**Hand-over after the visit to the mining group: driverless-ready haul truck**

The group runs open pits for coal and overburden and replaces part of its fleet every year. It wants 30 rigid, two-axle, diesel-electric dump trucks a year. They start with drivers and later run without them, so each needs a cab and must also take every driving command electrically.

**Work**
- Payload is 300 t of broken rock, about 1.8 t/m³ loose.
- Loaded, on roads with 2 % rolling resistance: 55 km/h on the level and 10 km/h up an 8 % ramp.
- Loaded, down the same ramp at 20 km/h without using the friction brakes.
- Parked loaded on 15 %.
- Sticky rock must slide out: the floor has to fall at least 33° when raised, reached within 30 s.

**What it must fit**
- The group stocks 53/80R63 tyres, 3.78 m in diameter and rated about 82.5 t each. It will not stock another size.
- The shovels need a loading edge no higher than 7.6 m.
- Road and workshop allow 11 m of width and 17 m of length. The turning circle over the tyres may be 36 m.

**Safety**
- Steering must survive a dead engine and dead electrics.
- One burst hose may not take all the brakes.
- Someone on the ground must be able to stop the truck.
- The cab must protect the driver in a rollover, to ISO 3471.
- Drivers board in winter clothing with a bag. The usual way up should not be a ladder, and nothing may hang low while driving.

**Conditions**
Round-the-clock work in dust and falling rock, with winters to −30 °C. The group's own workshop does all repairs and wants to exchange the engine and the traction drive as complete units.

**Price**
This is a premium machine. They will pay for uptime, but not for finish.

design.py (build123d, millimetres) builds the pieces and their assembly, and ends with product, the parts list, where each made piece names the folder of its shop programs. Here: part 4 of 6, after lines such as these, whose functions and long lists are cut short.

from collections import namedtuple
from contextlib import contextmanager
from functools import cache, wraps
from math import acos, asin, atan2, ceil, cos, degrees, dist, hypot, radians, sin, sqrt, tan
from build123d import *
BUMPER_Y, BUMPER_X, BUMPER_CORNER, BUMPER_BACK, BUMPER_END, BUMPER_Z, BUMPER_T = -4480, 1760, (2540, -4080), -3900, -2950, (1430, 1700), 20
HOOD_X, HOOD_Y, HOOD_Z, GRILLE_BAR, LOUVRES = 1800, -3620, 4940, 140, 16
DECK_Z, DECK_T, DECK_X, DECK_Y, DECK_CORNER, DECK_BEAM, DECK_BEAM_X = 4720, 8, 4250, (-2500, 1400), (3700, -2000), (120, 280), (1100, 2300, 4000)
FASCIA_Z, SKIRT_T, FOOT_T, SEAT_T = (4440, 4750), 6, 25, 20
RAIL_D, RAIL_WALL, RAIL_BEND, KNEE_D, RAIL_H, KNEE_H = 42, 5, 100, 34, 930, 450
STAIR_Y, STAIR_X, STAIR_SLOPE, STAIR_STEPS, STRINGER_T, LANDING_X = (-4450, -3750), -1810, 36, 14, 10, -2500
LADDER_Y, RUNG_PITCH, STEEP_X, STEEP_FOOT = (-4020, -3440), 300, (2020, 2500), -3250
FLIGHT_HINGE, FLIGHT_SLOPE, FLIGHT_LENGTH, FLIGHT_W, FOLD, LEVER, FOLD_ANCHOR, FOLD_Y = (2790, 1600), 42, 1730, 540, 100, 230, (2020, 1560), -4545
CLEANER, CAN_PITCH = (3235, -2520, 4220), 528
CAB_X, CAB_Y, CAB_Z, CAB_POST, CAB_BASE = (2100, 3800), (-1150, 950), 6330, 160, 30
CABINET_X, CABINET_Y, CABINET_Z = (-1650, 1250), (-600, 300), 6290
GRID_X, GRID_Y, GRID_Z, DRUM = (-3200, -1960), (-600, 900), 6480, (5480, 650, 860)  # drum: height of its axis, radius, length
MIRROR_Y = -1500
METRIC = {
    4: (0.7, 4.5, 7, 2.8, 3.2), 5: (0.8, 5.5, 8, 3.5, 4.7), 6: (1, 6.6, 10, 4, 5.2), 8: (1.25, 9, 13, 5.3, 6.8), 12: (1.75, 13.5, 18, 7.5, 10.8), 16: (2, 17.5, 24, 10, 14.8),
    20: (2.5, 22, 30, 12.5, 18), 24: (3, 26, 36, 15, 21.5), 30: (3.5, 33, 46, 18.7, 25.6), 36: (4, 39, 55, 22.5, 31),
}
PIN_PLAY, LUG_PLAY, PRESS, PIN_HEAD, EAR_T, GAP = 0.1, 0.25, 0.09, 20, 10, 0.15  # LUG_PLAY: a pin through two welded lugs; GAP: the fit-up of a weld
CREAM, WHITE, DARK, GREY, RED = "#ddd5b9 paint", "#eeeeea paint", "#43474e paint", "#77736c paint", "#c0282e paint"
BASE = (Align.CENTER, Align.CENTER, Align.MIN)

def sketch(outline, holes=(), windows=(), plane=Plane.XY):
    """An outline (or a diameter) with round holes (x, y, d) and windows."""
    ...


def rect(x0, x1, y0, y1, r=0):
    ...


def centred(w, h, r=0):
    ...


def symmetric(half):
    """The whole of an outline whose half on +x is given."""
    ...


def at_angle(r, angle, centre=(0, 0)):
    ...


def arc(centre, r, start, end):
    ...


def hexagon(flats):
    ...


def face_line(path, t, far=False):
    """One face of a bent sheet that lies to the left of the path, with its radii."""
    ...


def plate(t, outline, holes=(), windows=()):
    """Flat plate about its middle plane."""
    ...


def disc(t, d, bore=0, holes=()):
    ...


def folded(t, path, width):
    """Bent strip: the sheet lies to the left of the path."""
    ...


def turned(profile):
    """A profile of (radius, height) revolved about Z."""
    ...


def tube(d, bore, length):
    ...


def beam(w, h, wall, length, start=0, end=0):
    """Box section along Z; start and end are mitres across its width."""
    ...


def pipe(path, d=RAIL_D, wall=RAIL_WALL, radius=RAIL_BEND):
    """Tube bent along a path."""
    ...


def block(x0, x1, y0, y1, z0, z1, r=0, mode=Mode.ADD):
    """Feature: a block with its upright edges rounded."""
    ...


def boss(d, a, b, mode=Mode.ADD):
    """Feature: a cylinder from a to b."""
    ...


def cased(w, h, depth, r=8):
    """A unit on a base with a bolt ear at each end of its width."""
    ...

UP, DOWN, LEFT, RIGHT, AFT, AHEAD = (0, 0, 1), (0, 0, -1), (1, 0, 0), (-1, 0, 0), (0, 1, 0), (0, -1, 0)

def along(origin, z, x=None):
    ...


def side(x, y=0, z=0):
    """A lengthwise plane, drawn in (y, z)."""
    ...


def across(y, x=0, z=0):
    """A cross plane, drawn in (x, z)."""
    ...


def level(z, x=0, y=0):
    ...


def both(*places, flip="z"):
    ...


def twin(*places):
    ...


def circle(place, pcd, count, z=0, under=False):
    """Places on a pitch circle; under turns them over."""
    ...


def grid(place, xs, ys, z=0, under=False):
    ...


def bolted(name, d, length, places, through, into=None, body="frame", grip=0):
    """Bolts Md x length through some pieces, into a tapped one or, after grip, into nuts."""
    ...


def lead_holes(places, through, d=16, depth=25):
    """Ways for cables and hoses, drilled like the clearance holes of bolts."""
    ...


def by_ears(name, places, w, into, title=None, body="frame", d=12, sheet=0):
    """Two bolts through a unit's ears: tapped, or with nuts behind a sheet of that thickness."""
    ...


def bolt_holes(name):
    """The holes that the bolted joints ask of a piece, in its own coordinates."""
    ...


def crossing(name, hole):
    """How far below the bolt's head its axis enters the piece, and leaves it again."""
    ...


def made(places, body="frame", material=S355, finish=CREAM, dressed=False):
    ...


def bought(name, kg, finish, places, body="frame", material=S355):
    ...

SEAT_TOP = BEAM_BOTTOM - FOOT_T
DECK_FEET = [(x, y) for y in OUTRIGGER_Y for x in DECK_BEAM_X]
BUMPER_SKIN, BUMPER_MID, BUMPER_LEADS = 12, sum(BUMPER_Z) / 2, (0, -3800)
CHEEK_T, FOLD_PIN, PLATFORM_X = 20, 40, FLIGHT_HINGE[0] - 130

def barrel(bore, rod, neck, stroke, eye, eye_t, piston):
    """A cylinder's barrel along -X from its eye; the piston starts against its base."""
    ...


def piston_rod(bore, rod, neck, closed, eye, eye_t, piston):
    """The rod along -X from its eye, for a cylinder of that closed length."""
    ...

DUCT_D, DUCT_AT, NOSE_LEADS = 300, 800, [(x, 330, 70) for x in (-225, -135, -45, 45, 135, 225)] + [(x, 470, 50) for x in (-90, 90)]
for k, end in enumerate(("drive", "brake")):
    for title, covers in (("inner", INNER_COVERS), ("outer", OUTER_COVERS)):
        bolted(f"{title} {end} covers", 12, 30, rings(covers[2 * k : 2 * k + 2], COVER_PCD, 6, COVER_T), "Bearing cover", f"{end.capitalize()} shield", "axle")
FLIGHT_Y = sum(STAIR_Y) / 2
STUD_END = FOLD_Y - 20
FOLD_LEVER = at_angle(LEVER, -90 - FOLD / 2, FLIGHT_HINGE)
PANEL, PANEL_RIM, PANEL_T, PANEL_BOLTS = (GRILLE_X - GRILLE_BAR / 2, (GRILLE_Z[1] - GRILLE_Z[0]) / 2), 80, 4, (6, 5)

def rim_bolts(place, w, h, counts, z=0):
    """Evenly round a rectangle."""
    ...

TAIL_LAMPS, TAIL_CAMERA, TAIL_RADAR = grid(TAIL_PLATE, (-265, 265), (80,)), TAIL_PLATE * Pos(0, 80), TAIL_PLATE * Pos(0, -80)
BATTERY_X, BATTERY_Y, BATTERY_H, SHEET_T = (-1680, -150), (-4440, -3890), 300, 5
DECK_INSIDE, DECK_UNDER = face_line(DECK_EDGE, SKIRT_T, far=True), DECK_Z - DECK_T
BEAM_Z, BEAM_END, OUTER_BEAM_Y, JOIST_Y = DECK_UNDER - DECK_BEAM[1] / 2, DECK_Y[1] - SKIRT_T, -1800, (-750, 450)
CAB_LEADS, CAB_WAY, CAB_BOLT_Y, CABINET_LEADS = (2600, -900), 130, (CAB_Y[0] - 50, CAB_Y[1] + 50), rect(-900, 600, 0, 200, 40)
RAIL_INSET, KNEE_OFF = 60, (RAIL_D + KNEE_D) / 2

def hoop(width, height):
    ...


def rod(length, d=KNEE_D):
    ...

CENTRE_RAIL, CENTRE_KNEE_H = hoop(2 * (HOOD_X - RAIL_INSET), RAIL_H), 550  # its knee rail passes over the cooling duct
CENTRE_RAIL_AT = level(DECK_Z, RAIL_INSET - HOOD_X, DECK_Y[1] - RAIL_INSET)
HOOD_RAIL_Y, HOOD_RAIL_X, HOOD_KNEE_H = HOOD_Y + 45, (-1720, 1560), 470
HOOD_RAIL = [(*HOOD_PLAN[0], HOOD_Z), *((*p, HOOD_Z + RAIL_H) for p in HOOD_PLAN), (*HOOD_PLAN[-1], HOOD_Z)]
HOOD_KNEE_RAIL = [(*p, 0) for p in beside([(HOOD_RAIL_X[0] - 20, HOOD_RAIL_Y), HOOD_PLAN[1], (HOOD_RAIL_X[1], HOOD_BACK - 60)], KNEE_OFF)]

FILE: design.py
@made(CENTRE_RAIL_AT)
def make_centre_rail():
    """Guards the centre deck's rear edge"""
    return pipe(CENTRE_RAIL)


@made(CENTRE_RAIL_AT * along((-20, KNEE_OFF, CENTRE_KNEE_H), LEFT))
def make_centre_knee_rail():
    return rod(CENTRE_RAIL[-1][0] + 40)


@made(across(BEAM_END - SKIRT_T / 2, 0, DECK_Z), dressed=True)
def make_toe_board():
    return plate(SKIRT_T, rect(5 - HOOD_X, HOOD_X - 5, 0, 100))


@made(Pos())
def make_hood_rail():
    return pipe(HOOD_RAIL)


@made(level(HOOD_Z + HOOD_KNEE_H))
def make_hood_knee_rail():
    return pipe(HOOD_KNEE_RAIL, KNEE_D)


bolted("decks", 24, 45, twin(*(bolt for x, y in DECK_FEET for bolt in grid(level(SEAT_TOP - SEAT_T, x, y), (0,), (-175, 175), 0, True))), "Deck seat", "Deck foot")

# ---------------------------------------------------------------- air cleaners, tyre guards, mirrors and fittings

CLEANERS, CLEANER_HALF, INTAKE_Y = both(Pos(*CLEANER), flip="x"), 545, 710
GUARD_X, GUARD_T, FLAP_T, FLAP_SPLIT, FLAP_Z = (2440, 3870), 6, 12, 3050, (2110, 3060)
GUARD = [(-2020, 3950), (-2020, 3290), (-2470, 3100), (-2470, 2980)]
FLAP_Y, FLAP_BOLT_Z = GUARD[-1][0], 3025


@bought("twin air cleaner with cyclone tubes and three dust cups", 230, CREAM, CLEANERS)
def make_air_cleaner():
    with BuildPart() as part:
        block(-CLEANER_HALF, CLEANER_HALF, 0, 480, -620, -290, 10)
        block(-CLEANER_HALF + 20, CLEANER_HALF - 20, 20, 460, -720, 0, 10)
        for x in (-CAN_PITCH / 2, CAN_PITCH / 2):
            with Locations(along((x, 0, 0), AHEAD)):
                add(turned([(0, -860), (213, -860), (213, 25), (245, 25), (245, 60), (235, 70), (70, 70), (50, 35), (15, 35), (15, 60), (0, 60)]))
            block(x - 12, x + 12, -78, 20, -275, -205, 4)  # lid clip
        boss(260, (-CLEANER_HALF, INTAKE_Y, 0), (CLEANER_HALF, INTAKE_Y, 0))  # clean air outlet
        with Locations([(x, 200, -720) for x in (-335, 0, 335)]):
            add(turned([(0, 0), (0, -260), (40, -260), (40, -165), (140, -95), (145, -25), (158, -25), (158, 0)]))
    return part.part


SIGNS = both(across(CLEANER[1], CLEANER[0], CLEANER[2] - 455), flip="x")


@made(both(SIGNS[0] * Pos(0, 0, 2)), dressed=True)
def make_sign_board():
    return plate(4, centred(1200, 300, 10))


MARKER_LAMPS = twin(along((CLEANER[0] + CLEANER_HALF + 20, CLEANER[1] - 4, CLEANER[2] - 455), AHEAD, UP))


@bought("LED marker lamp 24 V 5 W", 0.4, "#9aa0a2 plastic", MARKER_LAMPS)
def make_marker_lamp():
    return cased(140, 60, 35, 12)


@made(both(*(side(CLEANER[0] + way * (CLEANER_HALF + 5)) for way in (-1, 1))))
def make_guard_cheek():
    back = GUARD[0][0]
    return plate(10, [(-2340, DECK_UNDER), (-2340, 4540), (-2380, 4420), (-2440, 4000), (-2440, 3580), (back - 40, GUARD[1][1] + 30), (back, GUARD[1][1] + 30), (back, GUARD[0][1] + 20), (-1800, DECK_UNDER)])


@made(both(side(sum(GUARD_X) / 2)), dressed=True)
def make_tyre_guard():
    return folded(GUARD_T, GUARD, GUARD_X[1] - GUARD_X[0])


@made(both(across(FLAP_Y - FLAP_T / 2)), material="rubber NR", finish="#8b8a88 rubber")
def make_outer_flap():
    return plate(FLAP_T, rect(FLAP_SPLIT + 5, GUARD_X[1], *FLAP_Z))


@made(both(across(FLAP_Y - FLAP_T / 2)), material="rubber NR", finish="#8b8a88 rubber")
def make_inner_flap():
    return plate(FLAP_T, rect(GUARD_X[0], FLAP_SPLIT - 5, *FLAP_Z))


@made(both(across(FLAP_Y - FLAP_T - GUARD_T / 2)))
def make_flap_bar():
    return plate(GUARD_T, rect(*GUARD_X, FLAP_BOLT_Z - 30, FLAP_BOLT_Z + 30))


MIRROR_X, MIRROR_TOP = (DECK_X + 8 + RAIL_D / 2, 4640), 6130
MIRROR_ARM = [(MIRROR_X[0], 0, FASCIA_Z[0]), (MIRROR_X[0], 0, MIRROR_TOP), (MIRROR_X[1], 0, MIRROR_TOP), (MIRROR_X[1], 0, 4870)]
MIRROR_MID = sum(MIRROR_X) / 2
MIRRORS = [along((-MIRROR_MID, MIRROR_Y + RAIL_D / 2 + DECK_T, z), AFT, UP) for z in (5820, 5240)] + [along((MIRROR_MID, MIRROR_Y + RAIL_D / 2 + DECK_T, 5240), AFT, UP)]


@made(both(side(DECK_X + 4, MIRROR_Y, 4590)), finish=DARK)
def make_mirror_foot():
    return plate(8, centred(220, 260, 15))


@made(twin(Pos(0, MIRROR_Y, 0)), finish=DARK)
def make_mirror_arm():
    return pipe(MIRROR_ARM)


@made(twin(along((MIRROR_X[0] + RAIL_D / 2, MIRROR_Y, 4900), LEFT)), finish=DARK)
def make_mirror_stay():
    return rod(MIRROR_X[1] - MIRROR_X[0] - RAIL_D, RAIL_D)


@made([place * Pos(x, 0, -DECK_T / 2) for place in MIRRORS for x in (-234, 234)], finish=DARK)
def make_mirror_bar():
    return plate(DECK_T, centred(50, MIRROR_X[1] - MIRROR_X[0] + 30, 8))


@bought("mirror head 420 x 260", 4, "#6d7278 plastic", MIRRORS)
def make_mirror_head():
    with BuildPart() as part:
        add(cased(420, 260, 70, 40))
        block(-150, 150, -35, 35, -22, 0, 25)  # rib and swivel housing on its back
        boss(110, (0, 0, 0), (0, 0, -40))
    return part.part


EXTINGUISHERS = [level(DECK_Z, x, y) * Rot(0, 0, turn) for x, y, turn in ((-3820, -2060, -42), (-4000, -1900, 0), (3760, -2130, 42))]
CAMERAS = both(along((3600, DECK_Y[0], 4600), AHEAD, UP), flip="x")
SIDE_CAMERA = along((-DECK_X, 400, 4600), RIGHT, UP)  # shows the driver the side that the drive cabinet hides
SIDE_RADARS = twin(along((DECK_X, 650, 4600), LEFT, UP))

STOP_BUTTONS = [along((-BUMPER_CORNER[0], -3120, BUMPER_MID), RIGHT, AFT), level(DECK_Z + CAB_BASE, 3000, 300)]


@bought("fire extinguisher 8 kg in its stand", 14, RED, EXTINGUISHERS)
def make_extinguisher():
    with BuildPart() as part:
        block(-134, 134, -30, 30, 0, EAR_T, 8)
        add(turned([(0, 0), (88, 0), (88, 470, 60), (22, 500), (22, 570), (0, 570)]))
        block(-20, 100, -12, 12, 560, 585)
        add(turned(rect(86, 100, 380, 396)))  # cage
        for x, y in (at_angle(92, 90 * k + 45) for k in range(4)):
            boss(14, (x, y, 0), (x, y, 380))
    return part.part


@bought("camera 24 V, IP69K", 1, DARK, [*CAMERAS, SIDE_CAMERA, TAIL_CAMERA])
def make_camera():
    with BuildPart() as part:
        add(cased(90, 90, 100))
        boss(60, (0, 0, 100), (0, 0, 130))
    return part.part


@bought("short-range radar, CAN, 24 V, facing 45 degrees down, field 150 x 80 degrees", 1.5, "#55565a plastic", SIDE_RADARS)
def make_side_radar():
    """Watches the truck's side from the front corner to the rear wheels."""
    with BuildPart() as part:
        add(cased(130, 110, EAR_T))
        extrude(sketch([(-65, 0), (65, 0), (65, 140), (-65, 10)], plane=Plane.XZ), 55, both=True)
    return part.part


@bought("emergency stop, two contacts, in a box", 0.5, RED, STOP_BUTTONS)
def make_stop_button():
    with BuildPart() as part:
        add(cased(75, 75, 60))
        add(turned([(0, 60), (12, 60), (12, 80), (22, 80), (22, 95, 8), (0, 95)]))
    return part.part


LOCKER_X, LOCKER_Y, LOCKER_H = (-3640, -2830), (-2340, -1900), 340
LOCKER_AT = level(DECK_Z, sum(LOCKER_X) / 2, sum(LOCKER_Y) / 2)


@bought("fire suppression unit with two agent tanks in a case", 120, WHITE, LOCKER_AT)
def make_fire_unit():
    return cased(LOCKER_X[1] - LOCKER_X[0], LOCKER_Y[1] - LOCKER_Y[0], LOCKER_H)


bolted("cleaners", 16, 35, both(*(along((CLEANER[0] + way * (CLEANER_HALF + 10), y, CLEANER[2] - 450), (way, 0, 0)) for way in (-1, 1) for y in (-2370, -2120)), flip="y"), "Guard cheek", "Air cleaner")
bolted("signs", 12, 30, [bolt for place in SIGNS for bolt in grid(place, (-490, 490), (-100, 100), 4)], "Sign board", "Air cleaner")
bolted("flaps", 6, 25, twin(*grid(across(FLAP_Y), [sum(GUARD_X) / 2 + x for x in (-635, -195, 0, 195, 635)], (FLAP_BOLT_Z,), FLAP_T + GUARD_T)), "Flap bar, Outer flap, Inner flap", "Tyre guard")
by_ears("Mirror head", MIRRORS, 420, "Mirror bar", d=6)
for k, hand in enumerate(("Left", "Right")):
    bolted(f"{hand} mirror", 6, 25, twin(*grid(side(DECK_X, MIRROR_Y, 4590), (-75, 75), (-70, 70), 8))[k::2], "Mirror foot", f"{hand} fascia")
    by_ears("Camera", [CAMERAS[k], SIDE_CAMERA][: k + 1], 90, f"{hand} fascia", title=f"{hand} camera", d=6)
    by_ears("Side radar", SIDE_RADARS[k : k + 1], 130, f"{hand} fascia", title=f"{hand} radar", d=6)
    by_ears("Extinguisher", (EXTINGUISHERS[2:], EXTINGUISHERS[:2])[k], 180, f"{hand} deck", title=f"{hand} extinguishers", d=8)
by_ears("Stop button", STOP_BUTTONS[:1], 75, "Bumper face", title="ground stop", d=8)
by_ears("Stop button", STOP_BUTTONS[1:], 75, "Cab floor", title="cab stop", d=8)
by_ears("Camera", [TAIL_CAMERA], 90, "Tail plate", "tail camera", d=6)
by_ears("Marker lamp", MARKER_LAMPS, 140, "Sign board", d=4)
lead_holes([*CAMERAS, SIDE_CAMERA, *SIDE_RADARS, *MARKER_LAMPS, STOP_BUTTONS[0]], "Left fascia, Right fascia, Sign board, Bumper face")
by_ears("Fire unit", [LOCKER_AT], LOCKER_X[1] - LOCKER_X[0], "Right deck", d=8)

# ---------------------------------------------------------------- cab
# Its rollover frame is two closed portals, tied at the roof: 1080 kN sideways when plastic. The toughened quarter lights are the second way out

CAB_FLOOR, CAB_UNDER, CAB_MID, GLASS_T = DECK_Z + CAB_BASE, CAB_Z - 12, sum(CAB_X) / 2, 8
SCREEN, QUARTER_LIGHT, DOOR, DOOR_LIGHT = (CAB_X[0] + CAB_POST, CAB_X[1] - CAB_POST, 5250, 6120), (-980, -380, 5400, 6120), (-50, 700, CAB_FLOOR + 70, 6150), (70, 560, 5400, 6060)
CAB_SIDES = ((CAB_X[0], -1), (CAB_X[1], 1))


def grown(window, by, r=60):
    return rect(window[0] - by, window[1] + by, window[2] - by, window[3] + by, r)


@made(level(DECK_Z + CAB_BASE / 2))
def make_cab_floor():
    return plate(CAB_BASE, grown((*CAB_X, *CAB_Y), 100, 30), [(*CAB_LEADS, CAB_WAY)])


POST_X, POST_Y, HEADER_Z = ((low + CAB_POST / 2, high - CAB_POST / 2) for low, high in (CAB_X, CAB_Y, (CAB_FLOOR, CAB_UNDER)))


def cab_section(length):
    return beam(CAB_POST, CAB_POST, 16, length)


@made([level(CAB_FLOOR, x, y) for x in POST_X for y in POST_Y])
def make_cab_post():
    return cab_section(CAB_UNDER - CAB_FLOOR)


@made([side(CAB_X[0] + CAB_POST, y, z) for z in HEADER_Z for y in POST_Y])
def make_cab_cross_beam():
    """Sill and header of each portal"""
    return cab_section(CAB_X[1] - CAB_X[0] - 2 * CAB_POST)


@made([along((x, CAB_Y[0] + CAB_POST, HEADER_Z[1]), AFT) for x in POST_X])
def make_cab_roof_beam():
    return cab_section(CAB_Y[1] - CAB_Y[0] - 2 * CAB_POST)


@made([across(CAB_Y[0] - SHEET_T / 2), across(CAB_Y[1] + SHEET_T / 2)])
def make_cab_end_wall():
    return plate(SHEET_T, rect(*CAB_X, CAB_FLOOR, CAB_UNDER), windows=[grown(SCREEN, 0)])


@made([side(x + way * SHEET_T / 2) for x, way in CAB_SIDES])
def make_cab_side_wall():
    return plate(SHEET_T, rect(*CAB_Y, CAB_FLOOR, CAB_UNDER), windows=[grown(QUARTER_LIGHT, 0), grown(DOOR, 0)])


VISOR = [(CAB_X[0] - 60, CAB_Y[1]), (CAB_X[0] - 60, CAB_Y[0] - 200), (CAB_X[1] + 60, CAB_Y[0] - 200), (CAB_X[1] + 60, CAB_Y[1])]


@made(level(CAB_Z - 6))
def make_cab_roof():
    return plate(12, face_line([(VISOR[0][0], CAB_Y[1] + 30), *VISOR[1:3], (VISOR[3][0], CAB_Y[1] + 30)], 4, far=True))


@made(level(CAB_Z - 50), dressed=True)
def make_cab_visor():
    return folded(4, VISOR, 100)


DOOR_T, DOOR_LAP, DOOR_SWING, HINGE_OFF, HINGE_FOOT, DOOR_UNIT = 4, 50, 90, 24, 7.5, "door hinge with friction check and stop at 90 degrees"
DOOR_FACE, DOOR_Z = CAB_X[0] - SHEET_T - DOOR_T, (5050, 5900)
DOOR_HINGES = [along((CAB_X[0] - SHEET_T - HINGE_OFF, DOOR[1] + DOOR_LAP + 25, z), UP, RIGHT) for z in DOOR_Z]
DOOR_LATCH = along((DOOR_FACE, DOOR[0] + 60, 5220), RIGHT, UP)


def door_leaf():
    return plate(DOOR_T, grown(DOOR, DOOR_LAP), windows=[grown(DOOR_LIGHT, 0)])


@made(side(DOOR_FACE + DOOR_T / 2), "door", dressed=True)
def make_cab_door():
    """Opens onto the centre deck."""
    return door_leaf()


@made(side(CAB_X[1] + SHEET_T + DOOR_T / 2))
def make_outer_door():
    """The walkway leaves it no room to swing: it is a bolted panel"""
    return door_leaf()


@bought(DOOR_UNIT, 0.8, "black paint", DOOR_HINGES)
def make_hinge_base():
    with BuildPart() as part:
        block(-HINGE_OFF, HINGE_FOOT - HINGE_OFF, -70, 0, -60, 60)
        for low, high in ((-60, -25), (25, 60)):
            block(-HINGE_OFF, 40, -14, 14, low, high)
        block(20, 40, 2, 14, -60, 60)  # stop
        boss(12, (0, 0, -60), (0, 0, 60))
    return part.part


@bought(DOOR_UNIT, 0.5, "black paint", DOOR_HINGES, "door")
def make_hinge_leaf():
    face, half = DOOR_T - HINGE_OFF, 24.9
    with BuildPart() as part:
        block(face, face + 6, 0, 135, -half, half)
        block(face, 0, 0, 15, -half, half)
        boss(30, (0, 0, -half), (0, 0, half))
        boss(12.1, (0, 0, -half), (0, 0, half), Mode.SUBTRACT)
    return part.part


@bought("cab door latch with a handle inside and out", 1, "black plastic", DOOR_LATCH, "door")
def make_door_latch():
    """Its bolt and inner handle are left out"""
    return cased(130, 70, 35)


GLASS = "#27343b glass"


@bought("laminated windscreen 1440 x 930", 27, GLASS, [across(CAB_Y[0] - SHEET_T - GLASS_T / 2), across(CAB_Y[1] + SHEET_T + GLASS_T / 2)], material="glass")
def make_windscreen():
    return plate(GLASS_T, grown(SCREEN, 30))


@bought("toughened pane 660 x 780", 10, GLASS, [side(x + way * (SHEET_T + GLASS_T / 2)) for x, way in CAB_SIDES], material="glass")
def make_quarter_light():
    return plate(GLASS_T, grown(QUARTER_LIGHT, 30))


@bought("toughened pane 550 x 720", 10, GLASS, [side(x + way * (SHEET_T + DOOR_T + GLASS_T / 2)) for x, way in CAB_SIDES], ["door", "frame"], material="glass")
def make_door_light():
    return plate(GLASS_T, grown(DOOR_LIGHT, 30))


SEAT_AT, CONSOLE_AT = level(CAB_FLOOR, 3330, 250), level(CAB_FLOOR, 3250, -780)


@bought("air-suspended driver's seat", 55, "black plastic", SEAT_AT)
def make_seat():
    with BuildPart() as part:
        add(cased(300, 400, 330))
        block(-140, 140, -280, 240, 330, 450, 40)
        block(-250, 250, 140, 260, 420, 1150, 50)
        block(-250, 250, -280, -40, 350, 460, 50)
    return part.part


@bought("driver's console with display, steering wheel and its angle drive, pedals and hoist lever, CAN", 45, "black plastic", CONSOLE_AT)
def make_console():
    with BuildPart() as part:
        add(cased(600, 260, 760, 30))
        with Locations(along((0, 100, 620), (0, 1, 1))):
            Cylinder(35, 300, align=BASE)
            with Locations((0, 0, 300)):
                Box(380, 50, 20)
                Torus(190, 18)
    return part.part


STEERING_UNIT, STEERING_BODY = CONSOLE_AT * along((-300, 0, 450), RIGHT, UP), (130, 130, 180)


@bought("hydrostatic steering unit 630 cm3, closed centre, 21 MPa", 9, DARK, STEERING_UNIT)
def make_steering_unit():
    """The wheel turns it through the console's angle drive. It meters oil to the flow amplifier, so the driver steers with engine and electrics dead."""
    return cased(*STEERING_BODY, 30)


by_ears("Steering unit", [STEERING_UNIT], STEERING_BODY[0], "Console")
bolted("cab", 30, 90, grid(level(CAB_FLOOR), (2450, 2600, 3600, 3750), CAB_BOLT_Y), "Cab floor, Left deck", "Cab bearer")
bolted("outer door", 5, 12, [along((CAB_X[1] + SHEET_T + DOOR_T, y, z), LEFT) for y, z in (*((DOOR[1] + 28, z) for z in DOOR_Z), (DOOR[0] - 28, 5300))], "Outer door", "Cab side wall")
bolted("hinge bases", 5, 12, [hinge * along((HINGE_FOOT - HINGE_OFF, -45, z), LEFT) for hinge in DOOR_HINGES for z in (-35, 35)], "Hinge base", "Cab side wall")
bolted("hinge leaves", 5, 12, [hinge * along((DOOR_T + 6 - HINGE_OFF, y, 0), LEFT) for hinge in DOOR_HINGES for y in (90, 120)], "Hinge leaf", "Cab door", "door")
by_ears("Door latch", [DOOR_LATCH], 130, "Cab door", body="door", d=4)
by_ears("Seat", [SEAT_AT], 300, "Cab floor")
by_ears("Console", [CONSOLE_AT], 600, "Cab floor")

# ---------------------------------------------------------------- drive cabinet, grid box and blower

CABINET_FLOOR, CABINET_UNDER, CABINET_BACK = DECK_Z + DECK_T, CABINET_Z - SHEET_T, CABINET_Y[1] - SHEET_T
BAY_PITCH, BAY_W, BAY_Z = 715, 600, (CABINET_FLOOR + 100, CABINET_UNDER - 100)
BAYS = [sum(CABINET_X) / 2 + BAY_PITCH * (k - 1.5) for k in range(4)]
ROWS, MODULE_H, TERMINAL_PITCH, CABINET_MID, AISLE_Y = (5180, 5820), 440, 120, (CABINET_FLOOR + CABINET_UNDER) / 2, -450
GRID_LEADS = [(y, z) for y in (AISLE_Y - 10, AISLE_Y - 85) for z in (ROWS[1], ROWS[1] - TERMINAL_PITCH)]


def in_cabinet(bay, column, row):
    return along((BAYS[bay] + 145 * column, CABINET_BACK, ROWS[row]), AHEAD, UP)


@made(level(DECK_Z + DECK_T / 2))
def make_cabinet_floor():
    return plate(DECK_T, grown((*CABINET_X, *CABINET_Y), 60, 20), windows=[CABINET_LEADS])


@made(level(CABINET_MID))
def make_cabinet_shell():
    with BuildPart() as part:
        add(folded(SHEET_T, [(CABINET_X[1], CABINET_Y[0]), (CABINET_X[1], CABINET_Y[1]), (CABINET_X[0], CABINET_Y[1]), (CABINET_X[0], CABINET_Y[0])], CABINET_UNDER - CABINET_FLOOR))
        boss(DUCT_D, (-200, CABINET_BACK - 1, 0), (-200, CABINET_Y[1] + 1, 0), Mode.SUBTRACT)  # cooling air
        for y, z in GRID_LEADS:
            boss(60, (CABINET_X[0] - 1, y, z - CABINET_MID), (CABINET_X[0] + SHEET_T + 1, y, z - CABINET_MID), Mode.SUBTRACT)
    return part.part


@made(across(CABINET_Y[0] - SHEET_T / 2))
def make_cabinet_front():
    return plate(SHEET_T, rect(*CABINET_X, CABINET_FLOOR, CABINET_UNDER), windows=[rect(x - BAY_W / 2, x + BAY_W / 2, *BAY_Z, 20) for x in BAYS])


@made(level(CABINET_Z - SHEET_T / 2))
def make_cabinet_roof():
    return plate(SHEET_T, grown((*CABINET_X, *CABINET_Y), 25, 20))


CABINET_DOORS = [across(CABINET_Y[0] - SHEET_T - 1.5, x, sum(BAY_Z) / 2) for x in BAYS]


@made(CABINET_DOORS)
def make_cabinet_door():
    return plate(3, centred(BAY_W + 96, BAY_Z[1] - BAY_Z[0] + 96, 20))


PHASE_MODULES = [in_cabinet(bay, column, row) for bay in (1, 2) for column, row in ((-1, 1), (1, 1), (-1, 0))] + [in_cabinet(0, column, 1) for column in (-1, 1)]
CAPACITORS, RECTIFIER, CONTACTOR, BLOWER_INVERTER = [in_cabinet(bay, 1, 0) for bay in (1, 2)], in_cabinet(0, -1, 0), in_cabinet(0, 1, 0), in_cabinet(3, -1, 1)
FUSE_BOX, FUSE_BODY, POLE_Y = in_cabinet(3, 1, 1) * Pos(-150, 0), (160, 200, 80), 70
CONTROLLERS = [in_cabinet(3, column, 0) for column in (-1, 1)]
BOARD_AT, BOARD, BOARD_HOLES, SPACER_H = along((BAYS[3] + 145, CABINET_BACK, ROWS[1] + 150), AHEAD), (160, 110, 1.6), ((-73, 73), (-48, 48)), 8
BUS_SOCKETS, VALVE_SOCKETS, SOCKET_Y = {"supply": -58, "stop": -43, "traction": -19, "autonomy": 10, "cab": 43}, (-45, -15, 15, 45), 46


def finned(terminals):
    with BuildPart() as part:
        add(cased(MODULE_H, 260, 520))
        for k in range(6):
            block(-MODULE_H / 2, MODULE_H / 2, 40 * k - 110, 40 * k - 90, 30, 230, mode=Mode.SUBTRACT)
        for x in (TERMINAL_PITCH * k for k in terminals):
            block(x - 20, x + 20, -8, 8, 520, 570)
    return part.part


@bought("IGBT phase module 4500 V 1200 A with gate driver and heat sink", 75, "aluminium", PHASE_MODULES)
def make_phase_module():
    """Three for each motor, and a braking chopper for each half of the grid."""
    return finned((-1, 0, 1))


@bought("three-phase diode rectifier 2400 V 1000 A", 70, "aluminium", RECTIFIER)
def make_rectifier():
    return finned((-1, -0.5, 0, 0.5, 1))


@bought("link capacitor 3 mF 2800 V", 60, GREY, CAPACITORS)
def make_link_capacitor():
    return cased(MODULE_H, 240, 570)


@bought("two-pole main contactor 2400 V 1200 A, coil 24 V, with fuses of 1000 A and a discharge resistor", 60, "black plastic", CONTACTOR)
def make_contactor():
    """Between the rectifier and the link."""
    with BuildPart() as part:
        add(cased(MODULE_H, 260, 520))
        with Locations([(x, y) for x in (-TERMINAL_PITCH, TERMINAL_PITCH) for y in (-POLE_Y, POLE_Y)]):
            Box(40, 30, 570, align=BASE)
    return part.part


@bought("auxiliary inverter 70 kVA, 2400 V DC to 400 V three-phase, with input fuses of 50 A", 85, "aluminium", BLOWER_INVERTER)
def make_blower_inverter():
    return finned((-1, 0, 1))


@bought("fuse box 24 V 80 A: ways of 15, 20, 20 and 30 A", 1, "black plastic", FUSE_BOX)
def make_fuse_box():
    return cased(*FUSE_BODY)


@bought("rugged controller 24 V, CAN: one for traction, one for autonomy", 12, DARK, CONTROLLERS)
def make_controller():
    return cased(MODULE_H, 220, 260)


@made(BOARD_AT * Pos(0, 0, SPACER_H), material="FR4", finish="green")
def make_control_board():
    """By-wire board: CAN, valve outputs and the stop relay."""
    with BuildPart() as part:
        block(-BOARD[0] / 2, BOARD[0] / 2, -BOARD[1] / 2, BOARD[1] / 2, 0, BOARD[2])
    return part.part


@bought(f"spacer 8 x 4.3 x {SPACER_H}", 0.001, "white plastic", grid(BOARD_AT, *BOARD_HOLES), material="PA6")
def make_board_spacer():
    return tube(8, 4.3, SPACER_H)


# The grid's blower stands in the box, draws cold air from inboard, and blows it outboard through the resistors in the drum
GRID_MID, GRID_LIP, DRUM_T, FAN_WALL_T, FAN_BORE, FAN_PCD, BANK_LENGTH = sum(GRID_Y) / 2, 80, 4, 16, 1060, 1190, 700
GRID_TERMINALS, GRID_HATCH = (560, 605, -160, 160), (GRID_X[0] + 110, GRID_X[1] - 110, 4950, GRID_Z - 130)
GRID_SECTION = [(GRID_Y[0], DECK_Z), (GRID_Y[0], GRID_Z), (GRID_Y[1], GRID_Z), (GRID_Y[1], DECK_Z)]
GRID_FAN = along((GRID_X[0], GRID_MID, DRUM[0]), RIGHT)
GRID_BLOWER, BLOWER, SCROLL_R = along((GRID_X[0] + FAN_WALL_T, GRID_MID, DRUM[0]), LEFT), level(DECK_Z, -200, 850), 440


@made(side(sum(GRID_X) / 2), finish=GREY)
def make_grid_hood():
    with BuildPart() as part:
        add(folded(SHEET_T, [(GRID_Y[0] - GRID_LIP, DECK_Z), *GRID_SECTION, (GRID_Y[1] + GRID_LIP, DECK_Z)], GRID_X[1] - GRID_X[0]))
        block(GRID_Y[0] - SHEET_T, GRID_Y[0], *GRID_HATCH[2:], *(x - sum(GRID_X) / 2 for x in GRID_HATCH[:2]), mode=Mode.SUBTRACT)
    return part.part


@made(across(GRID_Y[0] - SHEET_T - PANEL_T / 2), finish=GREY)
def make_grid_cover():
    return plate(PANEL_T, grown(GRID_HATCH, 60, 20))


@made(side(GRID_X[0] + FAN_WALL_T / 2), finish=GREY)
def make_grid_fan_wall():
    window = grown((*(GRID_MID + y for y in GRID_TERMINALS[2:]), *(DRUM[0] + z for z in GRID_TERMINALS[:2])), 3, 4)
    return plate(FAN_WALL_T, face_line(GRID_SECTION, SHEET_T), [(GRID_MID, DRUM[0], FAN_BORE)], [window])


@made(side(GRID_X[1] - SHEET_T / 2), finish=GREY)
def make_grid_inlet():
    """The fan's blades lie 1000 behind its slots and the live elements 1240, beyond the reach of ISO 13857."""
    slots = [rect(y, y + 580, z, z + 50) for y in (-370, 240) for z in range(4900, 6350, 70)]
    return plate(SHEET_T, face_line(GRID_SECTION, SHEET_T), [(*lead, 60) for lead in GRID_LEADS], slots)


@made(GRID_FAN * Pos(0, 0, DRUM[2] / 2), dressed=True)
def make_grid_drum():
    return disc(DRUM[2], 2 * DRUM[1], 2 * (DRUM[1] - DRUM_T))


@made([GRID_FAN * Pos(0, 0, s) for s in (100, 400, 700)])
def make_drum_rib():
    return disc(8, 2 * DRUM[1] + 50, 2 * (DRUM[1] + GAP))


@bought("grid blower 1050 mm in its casing, 60 kW, fed from the grid", 320, DARK, GRID_BLOWER)
def make_grid_blower():
    r = FAN_BORE / 2
    with BuildPart() as part:
        add(turned(rect(r, r + 8, 0, 400)))
        add(turned([(0, 40), (170, 40), (170, 700, 60), (0, 700)]))
        with Locations([Rot(0, 0, 90 * k + 45) for k in range(4)]):
            with Locations((r + 4, 0, 0)):
                Box(100, 80, EAR_T, align=(Align.MIN, Align.CENTER, Align.MIN))
            with Locations((r / 2 + 80, 0, 330)):
                Box(r - 152, 10, 120)  # the motor's stays
        with Locations([Rot(0, 0, 60 * k + 30) * Pos(0, 0, 130) * Rot(30, 0, 0) for k in range(6)]):
            add(plate(8, [(150, -50), (r - 20, -120, 30), (r - 20, 120, 30), (150, 50)]))
    return part.part


@bought("fan guard 1280, gaps of 20", 16, DARK, GRID_FAN * Pos(0, 0, BANK_LENGTH))
def make_grid_guard():
    """Stands 150 clear of the elements."""
    low, high = 130, 136
    with BuildPart() as part:
        add(turned([(0, 0), (100, 0), (100, high), (94, high), (94, EAR_T), (0, EAR_T)]))
        with Locations([Rot(0, 0, 120 * k) * Pos(0, 0, (low + high) / 2) for k in range(3)]):
            add(plate(high - low + 6, rect(97, 636, -4, 4)))
        add([turned(rect(r, r + 6, low, high)) for r in range(114, 640, 26)])
    return part.part


@bought("radial retarding grid, 14 elements in two strings of 2000 kW", 900, "stainless steel", GRID_FAN)
def make_resistor_bank():
    """Each element's pack of ribbons is drawn as one vane"""
    r, out = FAN_BORE / 2, DRUM[1] - 10
    with BuildPart() as part:
        add(turned([(r, 0), (out, 0), (out, BANK_LENGTH), (out - 10, BANK_LENGTH), (out - 10, 40), (r, 40)]))
        boss(240, (0, 0, 60), (0, 0, BANK_LENGTH))
        with Locations([Rot(0, 0, 360 * k / 14) * Pos(110, 0, 60) for k in range(14)]):
            Box(out - 115, 16, BANK_LENGTH - 80, align=(Align.MIN, Align.CENTER, Align.MIN))
        block(*GRID_TERMINALS, -120, 0, 4)  # covered terminals
    return part.part


@bought("cooling blower 70 kVA for cabinet and wheel motors", 420, GREY, BLOWER)
def make_blower():
    with BuildPart() as part:
        add(cased(700, 600, 200))
        boss(2 * SCROLL_R, (-220, 0, 600), (220, 0, 600))
        boss(420, (0, 0, 600), (340, 0, 600))
        boss(DUCT_D, (0, -540, 785), (0, 0, 785))
        boss(DUCT_D, (0, 0, 360), (0, SCROLL_R, 360))
    return part.part


bolted("cabinet", 8, 20, grid(level(CABINET_FLOOR), (-1500, -700, 400, 1210), (CABINET_Y[0] - 38, CABINET_Y[1] + 35)), "Cabinet floor", "Centre deck")
bolted("cabinet doors", 5, 12, [bolt for door in CABINET_DOORS for bolt in grid(door, (-BAY_W / 2 - 26, BAY_W / 2 + 26), (-450, 450), 1.5)], "Cabinet door", "Cabinet front")
for title, units in (("Phase module", PHASE_MODULES), ("Rectifier", [RECTIFIER]), ("Link capacitor", CAPACITORS), ("Contactor", [CONTACTOR]), ("Blower inverter", [BLOWER_INVERTER]), ("Controller", CONTROLLERS)):
    by_ears(title, units, MODULE_H, "Cabinet shell", sheet=SHEET_T)
by_ears("Fuse box", [FUSE_BOX], FUSE_BODY[0], "Cabinet shell", sheet=SHEET_T)
bolted("board", 4, 16, grid(BOARD_AT, *BOARD_HOLES, SPACER_H + BOARD[2]), "Control board", "Cabinet shell")
bolted("grid box", 12, 30, grid(level(DECK_Z + SHEET_T), (-3100, -2590, -2080), (GRID_Y[0] - 50, GRID_Y[1] + 50)), "Grid hood, Right deck", grip=SHEET_T + DECK_T)
bolted("grid blower", 16, 45, circle(GRID_BLOWER, FAN_PCD, 4, EAR_T), "Grid blower, Grid fan wall", "Resistor bank")
bolted("grid bank", 16, 35, circle(GRID_BLOWER, FAN_PCD, 8), "Grid fan wall", "Resistor bank")
bolted("grid guard", 8, 20, circle(GRID_FAN, 100, 3, BANK_LENGTH + EAR_T), "Grid guard", "Resistor bank")
bolted("grid cover", 5, 12, rim_bolts(across(GRID_Y[0] - SHEET_T, sum(GRID_X) / 2, sum(GRID_HATCH[2:]) / 2), GRID_HATCH[1] - GRID_HATCH[0] + 60, GRID_HATCH[3] - GRID_HATCH[2] + 60, (3, 4), PANEL_T), "Grid cover", "Grid hood")
by_ears("Blower", [BLOWER], 700, "Centre deck", sheet=DECK_T)


# ---------------------------------------------------------------- diagonal stair, landing and upright ladder

FALL, SOLE_T, TREAD_T, STRINGER_H = tan(radians(STAIR_SLOPE)), 10, 4, 380
RISE, STAIR_FOOT = (DECK_Z - BUMPER_Z[1]) / STAIR_STEPS, BUMPER_Z[1] + SOLE_T
STAIR_END, OUTER_RAIL_Y = 2260, STAIR_Y[0] - RAIL_D / 2
LANDING_EDGE = [(STAIR_X, DECK_Y[0]), (LANDING_X, DECK_Y[0]), (LANDING_X, STAIR_Y[0]), (STAIR_X, STAIR_Y[0])]
LADDER_POST = (140, 60)


def stair_z(x, above=0):
    """The line of the treads' noses."""
    return DECK_Z - (x - STAIR_X) * FALL + above


def tread(going, width):
    return folded(TREAD_T, [(0, -40), (0, 0), (-going, 0), (-going, -40)], width)


@made([across(STAIR_Y[0] + STRINGER_T / 2), across(STAIR_Y[1] - STRINGER_T / 2)], dressed=True)
def make_stringer():
    heel = STAIR_X + (DECK_Z + 70 - STRINGER_H - STAIR_FOOT) / FALL
    return plate(STRINGER_T, [(STAIR_X, DECK_Z + 70), (STAIR_X, DECK_Z + 70 - STRINGER_H), (heel, STAIR_FOOT), (STAIR_END, STAIR_FOOT), (STAIR_END, stair_z(STAIR_END, 70))])


@made([across(FLIGHT_Y, STAIR_X + k * RISE / FALL, DECK_Z - k * RISE) for k in range(1, STAIR_STEPS)])
def make_stair_tread():
    return tread(260, STAIR_Y[1] - STAIR_Y[0] - 2 * STRINGER_T)


@made(level(BUMPER_Z[1] + SOLE_T / 2))
def make_stair_sole():
    return plate(SOLE_T, rect(1880, STAIR_END, *STAIR_Y))


@made(level(DECK_Z - DECK_T / 2), dressed=True)
def make_landing():
    return plate(DECK_T, face_line(LANDING_EDGE, SKIRT_T, far=True))


@made(level(DECK_Z - 130), dressed=True)
def make_landing_skirt():
    return folded(SKIRT_T, LANDING_EDGE, 340)


@made([level(STAIR_FOOT, LANDING_X + SKIRT_T + LADDER_POST[0] / 2, y) for y in LADDER_Y])
def make_ladder_post():
    return beam(*LADDER_POST, 4, DECK_UNDER - STAIR_FOOT)


@made(level(BUMPER_Z[1] + SOLE_T / 2))
def make_ladder_sole():
    return plate(SOLE_T, rect(LANDING_X - 10, LANDING_X + 190, LADDER_Y[0] - 45, LADDER_Y[1] + 45, 10))


RUNG_LENGTH = LADDER_Y[1] - LADDER_Y[0] - LADDER_POST[1]
DROP_LADDER, DROP_W = along((-BUMPER_CORNER[0], sum(LADDER_Y) / 2, BUMPER_MID), RIGHT, AFT), 420


@made([along((LANDING_X + 40, LADDER_Y[0] + LADDER_POST[1] / 2, BUMPER_Z[1] + RUNG_PITCH * k), AFT) for k in range(1, 10)])
def make_rung():
    return rod(RUNG_LENGTH)


GRAB_X, GRAB_Y = -2680, (LADDER_Y[0] - (LADDER_POST[1] + RAIL_D) / 2, LADDER_Y[1] + (LADDER_POST[1] + RAIL_D) / 2)
GRAB_RAIL = [(LANDING_X + 130, 0, 1830), (GRAB_X, 0, 1830), (GRAB_X, 0, 5620), (LANDING_X + 130, 0, 5620), (LANDING_X + 130, 0, DECK_Z)]


@made([Pos(0, y, 0) for y in GRAB_Y])
def make_grab_rail():
    return pipe(GRAB_RAIL)


@made([along((GRAB_X + RAIL_D / 2, y, z), LEFT) for y in GRAB_Y for z in (2600, 3450, 4320)])
def make_grab_stay():
    return rod(280, RAIL_D)


HOOP_W, HOOP_JOG, SIDE_HOOP = 650, 160, hoop(700, 900)
LANDING_HOOP = [(x + HOOP_W / 2, 0, z) for x, z in symmetric([(HOOP_JOG - HOOP_W / 2, -270), (HOOP_JOG - HOOP_W / 2, -60), (-HOOP_W / 2, HOOP_JOG - 60), (-HOOP_W / 2, 900)])]
LANDING_HOOP_AT, SIDE_HOOP_AT = level(DECK_Z, LANDING_X + 20, OUTER_RAIL_Y), level(DECK_Z, LANDING_X + 45, -3280) * Rot(0, 0, 90)
PLATFORM_HOOP, PLATFORM_HOOP_AT = hoop(300, 940), level(BUMPER_Z[1], 2180, STAIR_Y[1] + 60)


@made(LANDING_HOOP_AT)
def make_landing_hoop():
    return pipe(LANDING_HOOP)


@made(SIDE_HOOP_AT)
def make_side_hoop():
    return pipe(SIDE_HOOP)


@made(LANDING_HOOP_AT * along((RAIL_D / 2, 0, KNEE_H), LEFT))
def make_landing_bar():
    return rod(HOOP_W - RAIL_D)


@made(SIDE_HOOP_AT * along((RAIL_D / 2, 0, KNEE_H), LEFT))
def make_side_bar():
    return rod(SIDE_HOOP[-1][0] - RAIL_D)


STAIR_RAIL_X, STAIR_RAIL_H, STAIR_POST = (STAIR_X + 40, 1850), 860, 1030
STAIR_RAIL = [(x, OUTER_RAIL_Y, stair_z(x, h)) for x, h in ((STAIR_RAIL_X[0], -200), (STAIR_RAIL_X[0], STAIR_RAIL_H), (STAIR_RAIL_X[1] + 30, STAIR_RAIL_H))]
POST_GAP = (STAIR_RAIL_X[1] - STAIR_RAIL_X[0]) / 4
STAIR_POST_X, KNEE_HEIGHTS = [STAIR_RAIL_X[0] + POST_GAP * k for k in (1, 2, 3, 4)], (440, 180)


@made(Pos())
def make_stair_rail():
    return pipe(STAIR_RAIL)


def sloped_post(length, fall):
    """Its top is cut to the rail's slope."""
    with BuildPart() as part:
        add(rod(length + RAIL_D, RAIL_D))
        split(bisect_by=Plane((0, 0, length), z_dir=(fall, 0, 1)), keep=Keep.BOTTOM)
    return part.part


@made([level(stair_z(x, STAIR_RAIL_H) - RAIL_D / 2 * hypot(1, FALL) - STAIR_POST, x, OUTER_RAIL_Y) for x in STAIR_POST_X])
def make_stair_post():
    return sloped_post(STAIR_POST, FALL)


CLAMP_FOOT = 11
STAIR_CLAMPS = [across(STAIR_Y[0], x, stair_z(x, h)) for x in STAIR_POST_X for h in (-50, -160)]
HOOP_CLAMPS = [across(STAIR_Y[0], (LANDING_HOOP_AT * Pos(LANDING_HOOP[end])).position.X, DECK_Z + h) for end in (0, -1) for h in (-130, -235)]


@bought("saddle clamp for tube of 42", 0.2, CREAM, STAIR_CLAMPS + HOOP_CLAMPS)
def make_post_clamp():
    r = RAIL_D / 2
    with BuildPart() as part:
        extrude(sketch([(r, 0), (54, 0), (54, CLAMP_FOOT), (r + 5, CLAMP_FOOT), *arc((0, r), r + 5, 0, 180), (-r - 5, CLAMP_FOOT), (-54, CLAMP_FOOT), (-54, 0), (-r, 0), *arc((0, r), r, 180, 0)], plane=Plane.XZ), 18, both=True)
    return part.part


KNEE_X = (STAIR_RAIL_X[0] - 20, STAIR_RAIL_X[1] + 20)


@made([along((KNEE_X[0], OUTER_RAIL_Y + KNEE_OFF, stair_z(KNEE_X[0], h)), (1, 0, -FALL), AFT) for h in KNEE_HEIGHTS])
def make_stair_knee_rail():
    return rod((KNEE_X[1] - KNEE_X[0]) * hypot(1, FALL))


@made([level(stair_z(x, KNEE_HEIGHTS[1] - 40), x, OUTER_RAIL_Y + KNEE_OFF - KNEE_D) for x in (STAIR_RAIL_X[0] + POST_GAP * (k + 0.45) for k in range(4))])
def make_stair_stay():
    return rod(KNEE_HEIGHTS[0] - KNEE_HEIGHTS[1] + 70)


@bought("chain ladder with four steel rungs, 1200 long, in a case that a cord opens from above", 12, RED, DROP_LADDER)
def make_drop_ladder():
    """Drawn packed, as it is for driving. The cord, which runs up to the landing, is left out"""
    return cased(DROP_W, 180, 120)


for title, clamps, holder in (("stair clamps", STAIR_CLAMPS, "Stringer"), ("hoop clamps", HOOP_CLAMPS, "Landing skirt")):
    bolted(title, 8, 20, [bolt for clamp in clamps for bolt in grid(clamp, (-41, 41), (0,), CLAMP_FOOT)], "Post clamp", holder)
bolted("stair foot", 16, 35, [level(STAIR_FOOT, 2180, y) for y in (-4050, -3850)], "Stair sole", "Bumper top")
bolted("ladder foot", 16, 35, [level(STAIR_FOOT, LANDING_X + 130, y) for y in (-3880, -3580)], "Ladder sole", "Bumper top")
bolted("landing", 12, 30, [along((x, DECK_Y[0] - SKIRT_T, 4560), AHEAD) for x in (-1920, -2130)], "Landing skirt, Right fascia", grip=2 * SKIRT_T)
by_ears("Drop ladder", [DROP_LADDER], DROP_W, "Bumper face")

# ---------------------------------------------------------------- steep ladder to the cab's deck

STEEP_TOP, STEEP_DEPTH, STEEP_STEPS = DECK_Y[0] - SOLE_T, 190, 11
STEEP_LEAN = (STEEP_TOP - STEEP_DEPTH - STEEP_FOOT) / (DECK_Z - STAIR_FOOT)
STEEP_RAIL = [(0, STEEP_FOOT + 150, 1950), (0, STEEP_FOOT - 190, 1950), (0, STEEP_FOOT - 190, 3000), (0, STEEP_TOP - 360, DECK_Z + RAIL_H), (0, STEEP_TOP - 60, DECK_Z + RAIL_H), (0, STEEP_TOP - 60, DECK_Z - 250)]


@made([side(STEEP_X[0] + STRINGER_T / 2), side(STEEP_X[1] - STRINGER_T / 2)], dressed=True)
def make_steep_stringer():
    return plate(STRINGER_T, [(STEEP_FOOT, STAIR_FOOT), (STEEP_FOOT + STEEP_DEPTH, STAIR_FOOT), (STEEP_TOP, DECK_Z - 260), (STEEP_TOP, DECK_Z), (STEEP_TOP - STEEP_DEPTH, DECK_Z)])

@made([along((sum(STEEP_X) / 2, STEEP_FOOT + 10 + STEEP_LEAN * h, STAIR_FOOT + h), RIGHT, AHEAD) for h in ((DECK_Z - STAIR_FOOT) * k / STEEP_STEPS for k in range(1, STEEP_STEPS))])
def make_steep_tread():
    return tread(160, STEEP_X[1] - STEEP_X[0] - 2 * STRINGER_T)


@made(level(BUMPER_Z[1] + SOLE_T / 2))
def make_steep_sole():
    return plate(SOLE_T, rect(*STEEP_X, STEEP_FOOT - 120, STEEP_FOOT + STEEP_DEPTH + 20, 10))


@made(across(STEEP_TOP + SOLE_T / 2))
def make_steep_head():
    return plate(SOLE_T, rect(*STEEP_X, DECK_Z - 260, DECK_Z, 10))


@made([Pos(STEEP_X[0] - RAIL_D / 2, 0, 0), Pos(STEEP_X[1] + RAIL_D / 2, 0, 0)])
def make_steep_rail():
    return pipe(STEEP_RAIL)


bolted("steep foot", 16, 35, [level(STAIR_FOOT, x, STEEP_FOOT - 70) for x in (2120, 2400)], "Steep sole", "Bumper top")
bolted("steep head", 12, 30, [along((x, STEEP_TOP, 4600), AHEAD) for x in (2130, 2430)], "Steep head, Left fascia", grip=SOLE_T + SKIRT_T)

# ---------------------------------------------------------------- platform rails and the folding flight

PLATFORM_RAIL = [(x, OUTER_RAIL_Y, z) for x, z in ((1930, 1620), (1930, 2720), (2430, 2720), (3190, 2080), (2970, 1830), (2560, 2220), (2361, 2220))]
FLIGHT = across(FLIGHT_Y, *FLIGHT_HINGE)
FLIGHT_FALL, FLIGHT_DEPTH, FLIGHT_RISE = tan(radians(FLIGHT_SLOPE)), 105, 235
FLIGHT_DROP = FLIGHT_LENGTH * sin(radians(FLIGHT_SLOPE))
FLIGHT_RAIL = [(x, 0, z) for x, z in ((150, -130), (380, 390), (1450, -500), (1400, -830), (1105, -610))]
FLIGHT_POST_X, FLIGHT_POST = 1060, 800
FLIGHT_RAIL_FALL = (FLIGHT_RAIL[1][2] - FLIGHT_RAIL[2][2]) / (FLIGHT_RAIL[2][0] - FLIGHT_RAIL[1][0])
FLIGHT_POST_TOP = FLIGHT_RAIL[1][2] - (FLIGHT_POST_X - FLIGHT_RAIL[1][0]) * FLIGHT_RAIL_FALL - RAIL_D / 2 * hypot(1, FLIGHT_RAIL_FALL)


@made(Pos())
def make_platform_rail():
    return pipe(PLATFORM_RAIL)


@made(level(1620, 2340, OUTER_RAIL_Y))
def make_platform_post():
    return rod(2720 - 1620 - RAIL_D / 2, RAIL_D)


@made([along((1930 + RAIL_D / 2, OUTER_RAIL_Y, 2220), LEFT)])
def make_platform_bar():
    return rod(2340 - 1930 - RAIL_D)


@made(PLATFORM_HOOP_AT)
def make_platform_hoop():
    return pipe(PLATFORM_HOOP)


def flight_sides(off):
    return [FLIGHT * Pos(0, 0, way * (FLIGHT_W / 2 + off)) for way in (1, -1)]


@made(flight_sides(-STRINGER_T / 2), "flight", dressed=True)
def make_flight_stringer():
    """With lightening holes, and a lobe for the cylinder's stud."""
    lobe, run = at_angle(LEVER, -90 - FOLD / 2), FLIGHT_DROP / FLIGHT_FALL
    half = FLIGHT_DEPTH / sin(radians(FLIGHT_SLOPE))
    outline = [*arc((0, 0), FLIGHT_DEPTH, 90 - FLIGHT_SLOPE, 140), *arc(lobe, 45, 140, 290), at_angle(FLIGHT_DEPTH + 35, -90), (run - half, -FLIGHT_DROP), (run + half, -FLIGHT_DROP)]
    return plate(STRINGER_T, outline, [(0, 0, FOLD_PIN + 34), *((*at_angle(FLIGHT_RISE * (k + 0.62) / sin(radians(FLIGHT_SLOPE)), -FLIGHT_SLOPE), 100) for k in range(1, 4))])


@made([FLIGHT * Pos(k * FLIGHT_RISE / FLIGHT_FALL + 100, 40 - k * FLIGHT_RISE + 20 * (k == 5), 0) for k in range(1, 6)], "flight")
def make_flight_tread():
    return tread(220, FLIGHT_W - 2 * STRINGER_T)


@made([along((FLIGHT_HINGE[0], FLIGHT_Y + way * FLIGHT_W / 2, FLIGHT_HINGE[1]), (0, way, 0)) for way in (-1, 1)], "flight")
def make_flight_boss():
    r = FOLD_PIN / 2
    return turned([(r, 0), (50, 0), (50, 58), (49, 59), (r, 59)])


@made([Pos(FLIGHT_HINGE[0], FLIGHT_Y + way * (FLIGHT_W + RAIL_D) / 2, FLIGHT_HINGE[1]) for way in (-1, 1)], "flight")
def make_flight_rail():
    return pipe(FLIGHT_RAIL)


@made([Pos(FLIGHT_HINGE[0] + FLIGHT_POST_X, FLIGHT_Y + way * (FLIGHT_W + RAIL_D) / 2, FLIGHT_HINGE[1] + FLIGHT_POST_TOP - FLIGHT_POST) for way in (-1, 1)], "flight")
def make_flight_post():
    return sloped_post(FLIGHT_POST, FLIGHT_RAIL_FALL)


def stud(length):
    r = (FOLD_PIN - PIN_PLAY) / 2
    return turned([(0, 0), (30, 0), (30, length - 40), (r, length - 40), (r, length - 2), (r - 1, length), (0, length)])


@made(along((FOLD_ANCHOR[0], STAIR_Y[0], FOLD_ANCHOR[1]), AHEAD))
def make_anchor_stud():
    return stud(STAIR_Y[0] - STUD_END)


@made(along((FOLD_LEVER[0], FLIGHT_Y - FLIGHT_W / 2, FOLD_LEVER[1]), AHEAD), "flight")
def make_lever_stud():
    return stud(FLIGHT_Y - FLIGHT_W / 2 - STUD_END)


@made(along((FOLD_LEVER[0], FLIGHT_Y - FLIGHT_W / 2 + STRINGER_T, FOLD_LEVER[1]), AFT), "flight")
def make_lever_bar():
    """Carries the stud's bending moment across to the other stringer."""
    return tube(60, 40, FLIGHT_W - 2 * STRINGER_T)


FOLD_LENGTH, FOLD_UNIT = dist(FOLD_ANCHOR, FOLD_LEVER), "hydraulic cylinder 50/28 with holding valve"
FOLD_STROKE = dist(FOLD_ANCHOR, at_angle(LEVER, FOLD / 2 - 90, FLIGHT_HINGE)) - FOLD_LENGTH


def fold_eye(a, b):
    return across(FOLD_Y, *a) * Rot(0, 0, degrees(atan2(a[1] - b[1], a[0] - b[0])))


@bought(FOLD_UNIT, 7, GREY, fold_eye(FOLD_ANCHOR, FOLD_LEVER) * Rot(180, 0, 0), "stair barrel")
def make_stair_barrel():
    return barrel(50, 28, 50, FOLD_STROKE, FOLD_PIN, 39, 40)


@bought(FOLD_UNIT, 4, "chrome", fold_eye(FOLD_LEVER, FOLD_ANCHOR), "stair rod")
def make_stair_rod():
    return piston_rod(50, 28, 50, FOLD_LENGTH, FOLD_PIN, 39, 40)


# ---------------------------------------------------------------- bolts and nuts: ISO 4017 and ISO 4032, all set with thread locker


@cache
def make_bolt(d, length):
    with BuildPart() as part:
        extrude(sketch(hexagon(METRIC[d][2])), METRIC[d][3])
        boss(d, (0, 0, 0), (0, 0, -length))
    return part.part


@cache
def make_nut(d):
    with BuildPart() as part:
        extrude(sketch(hexagon(METRIC[d][2]), [(0, 0, d)]), METRIC[d][4])
    return part.part


def tapped_holes(name):
    found = []
    for hole in (hole for hole in bolt_holes(name) if hole.tapped):
        entry, leaves = crossing(name, hole)
        found.append(thread(False, hole.d, hole.place * Pos(0, 0, -entry), min(leaves, hole.length + METRIC[hole.d][0]) - entry))
    return found


def thread(male, d, place, length):
    return {"male": male, "d": d, "pitch": METRIC[d][0], "from": tuple(place.position), "to": tuple((place * Pos(0, 0, -length)).position)}
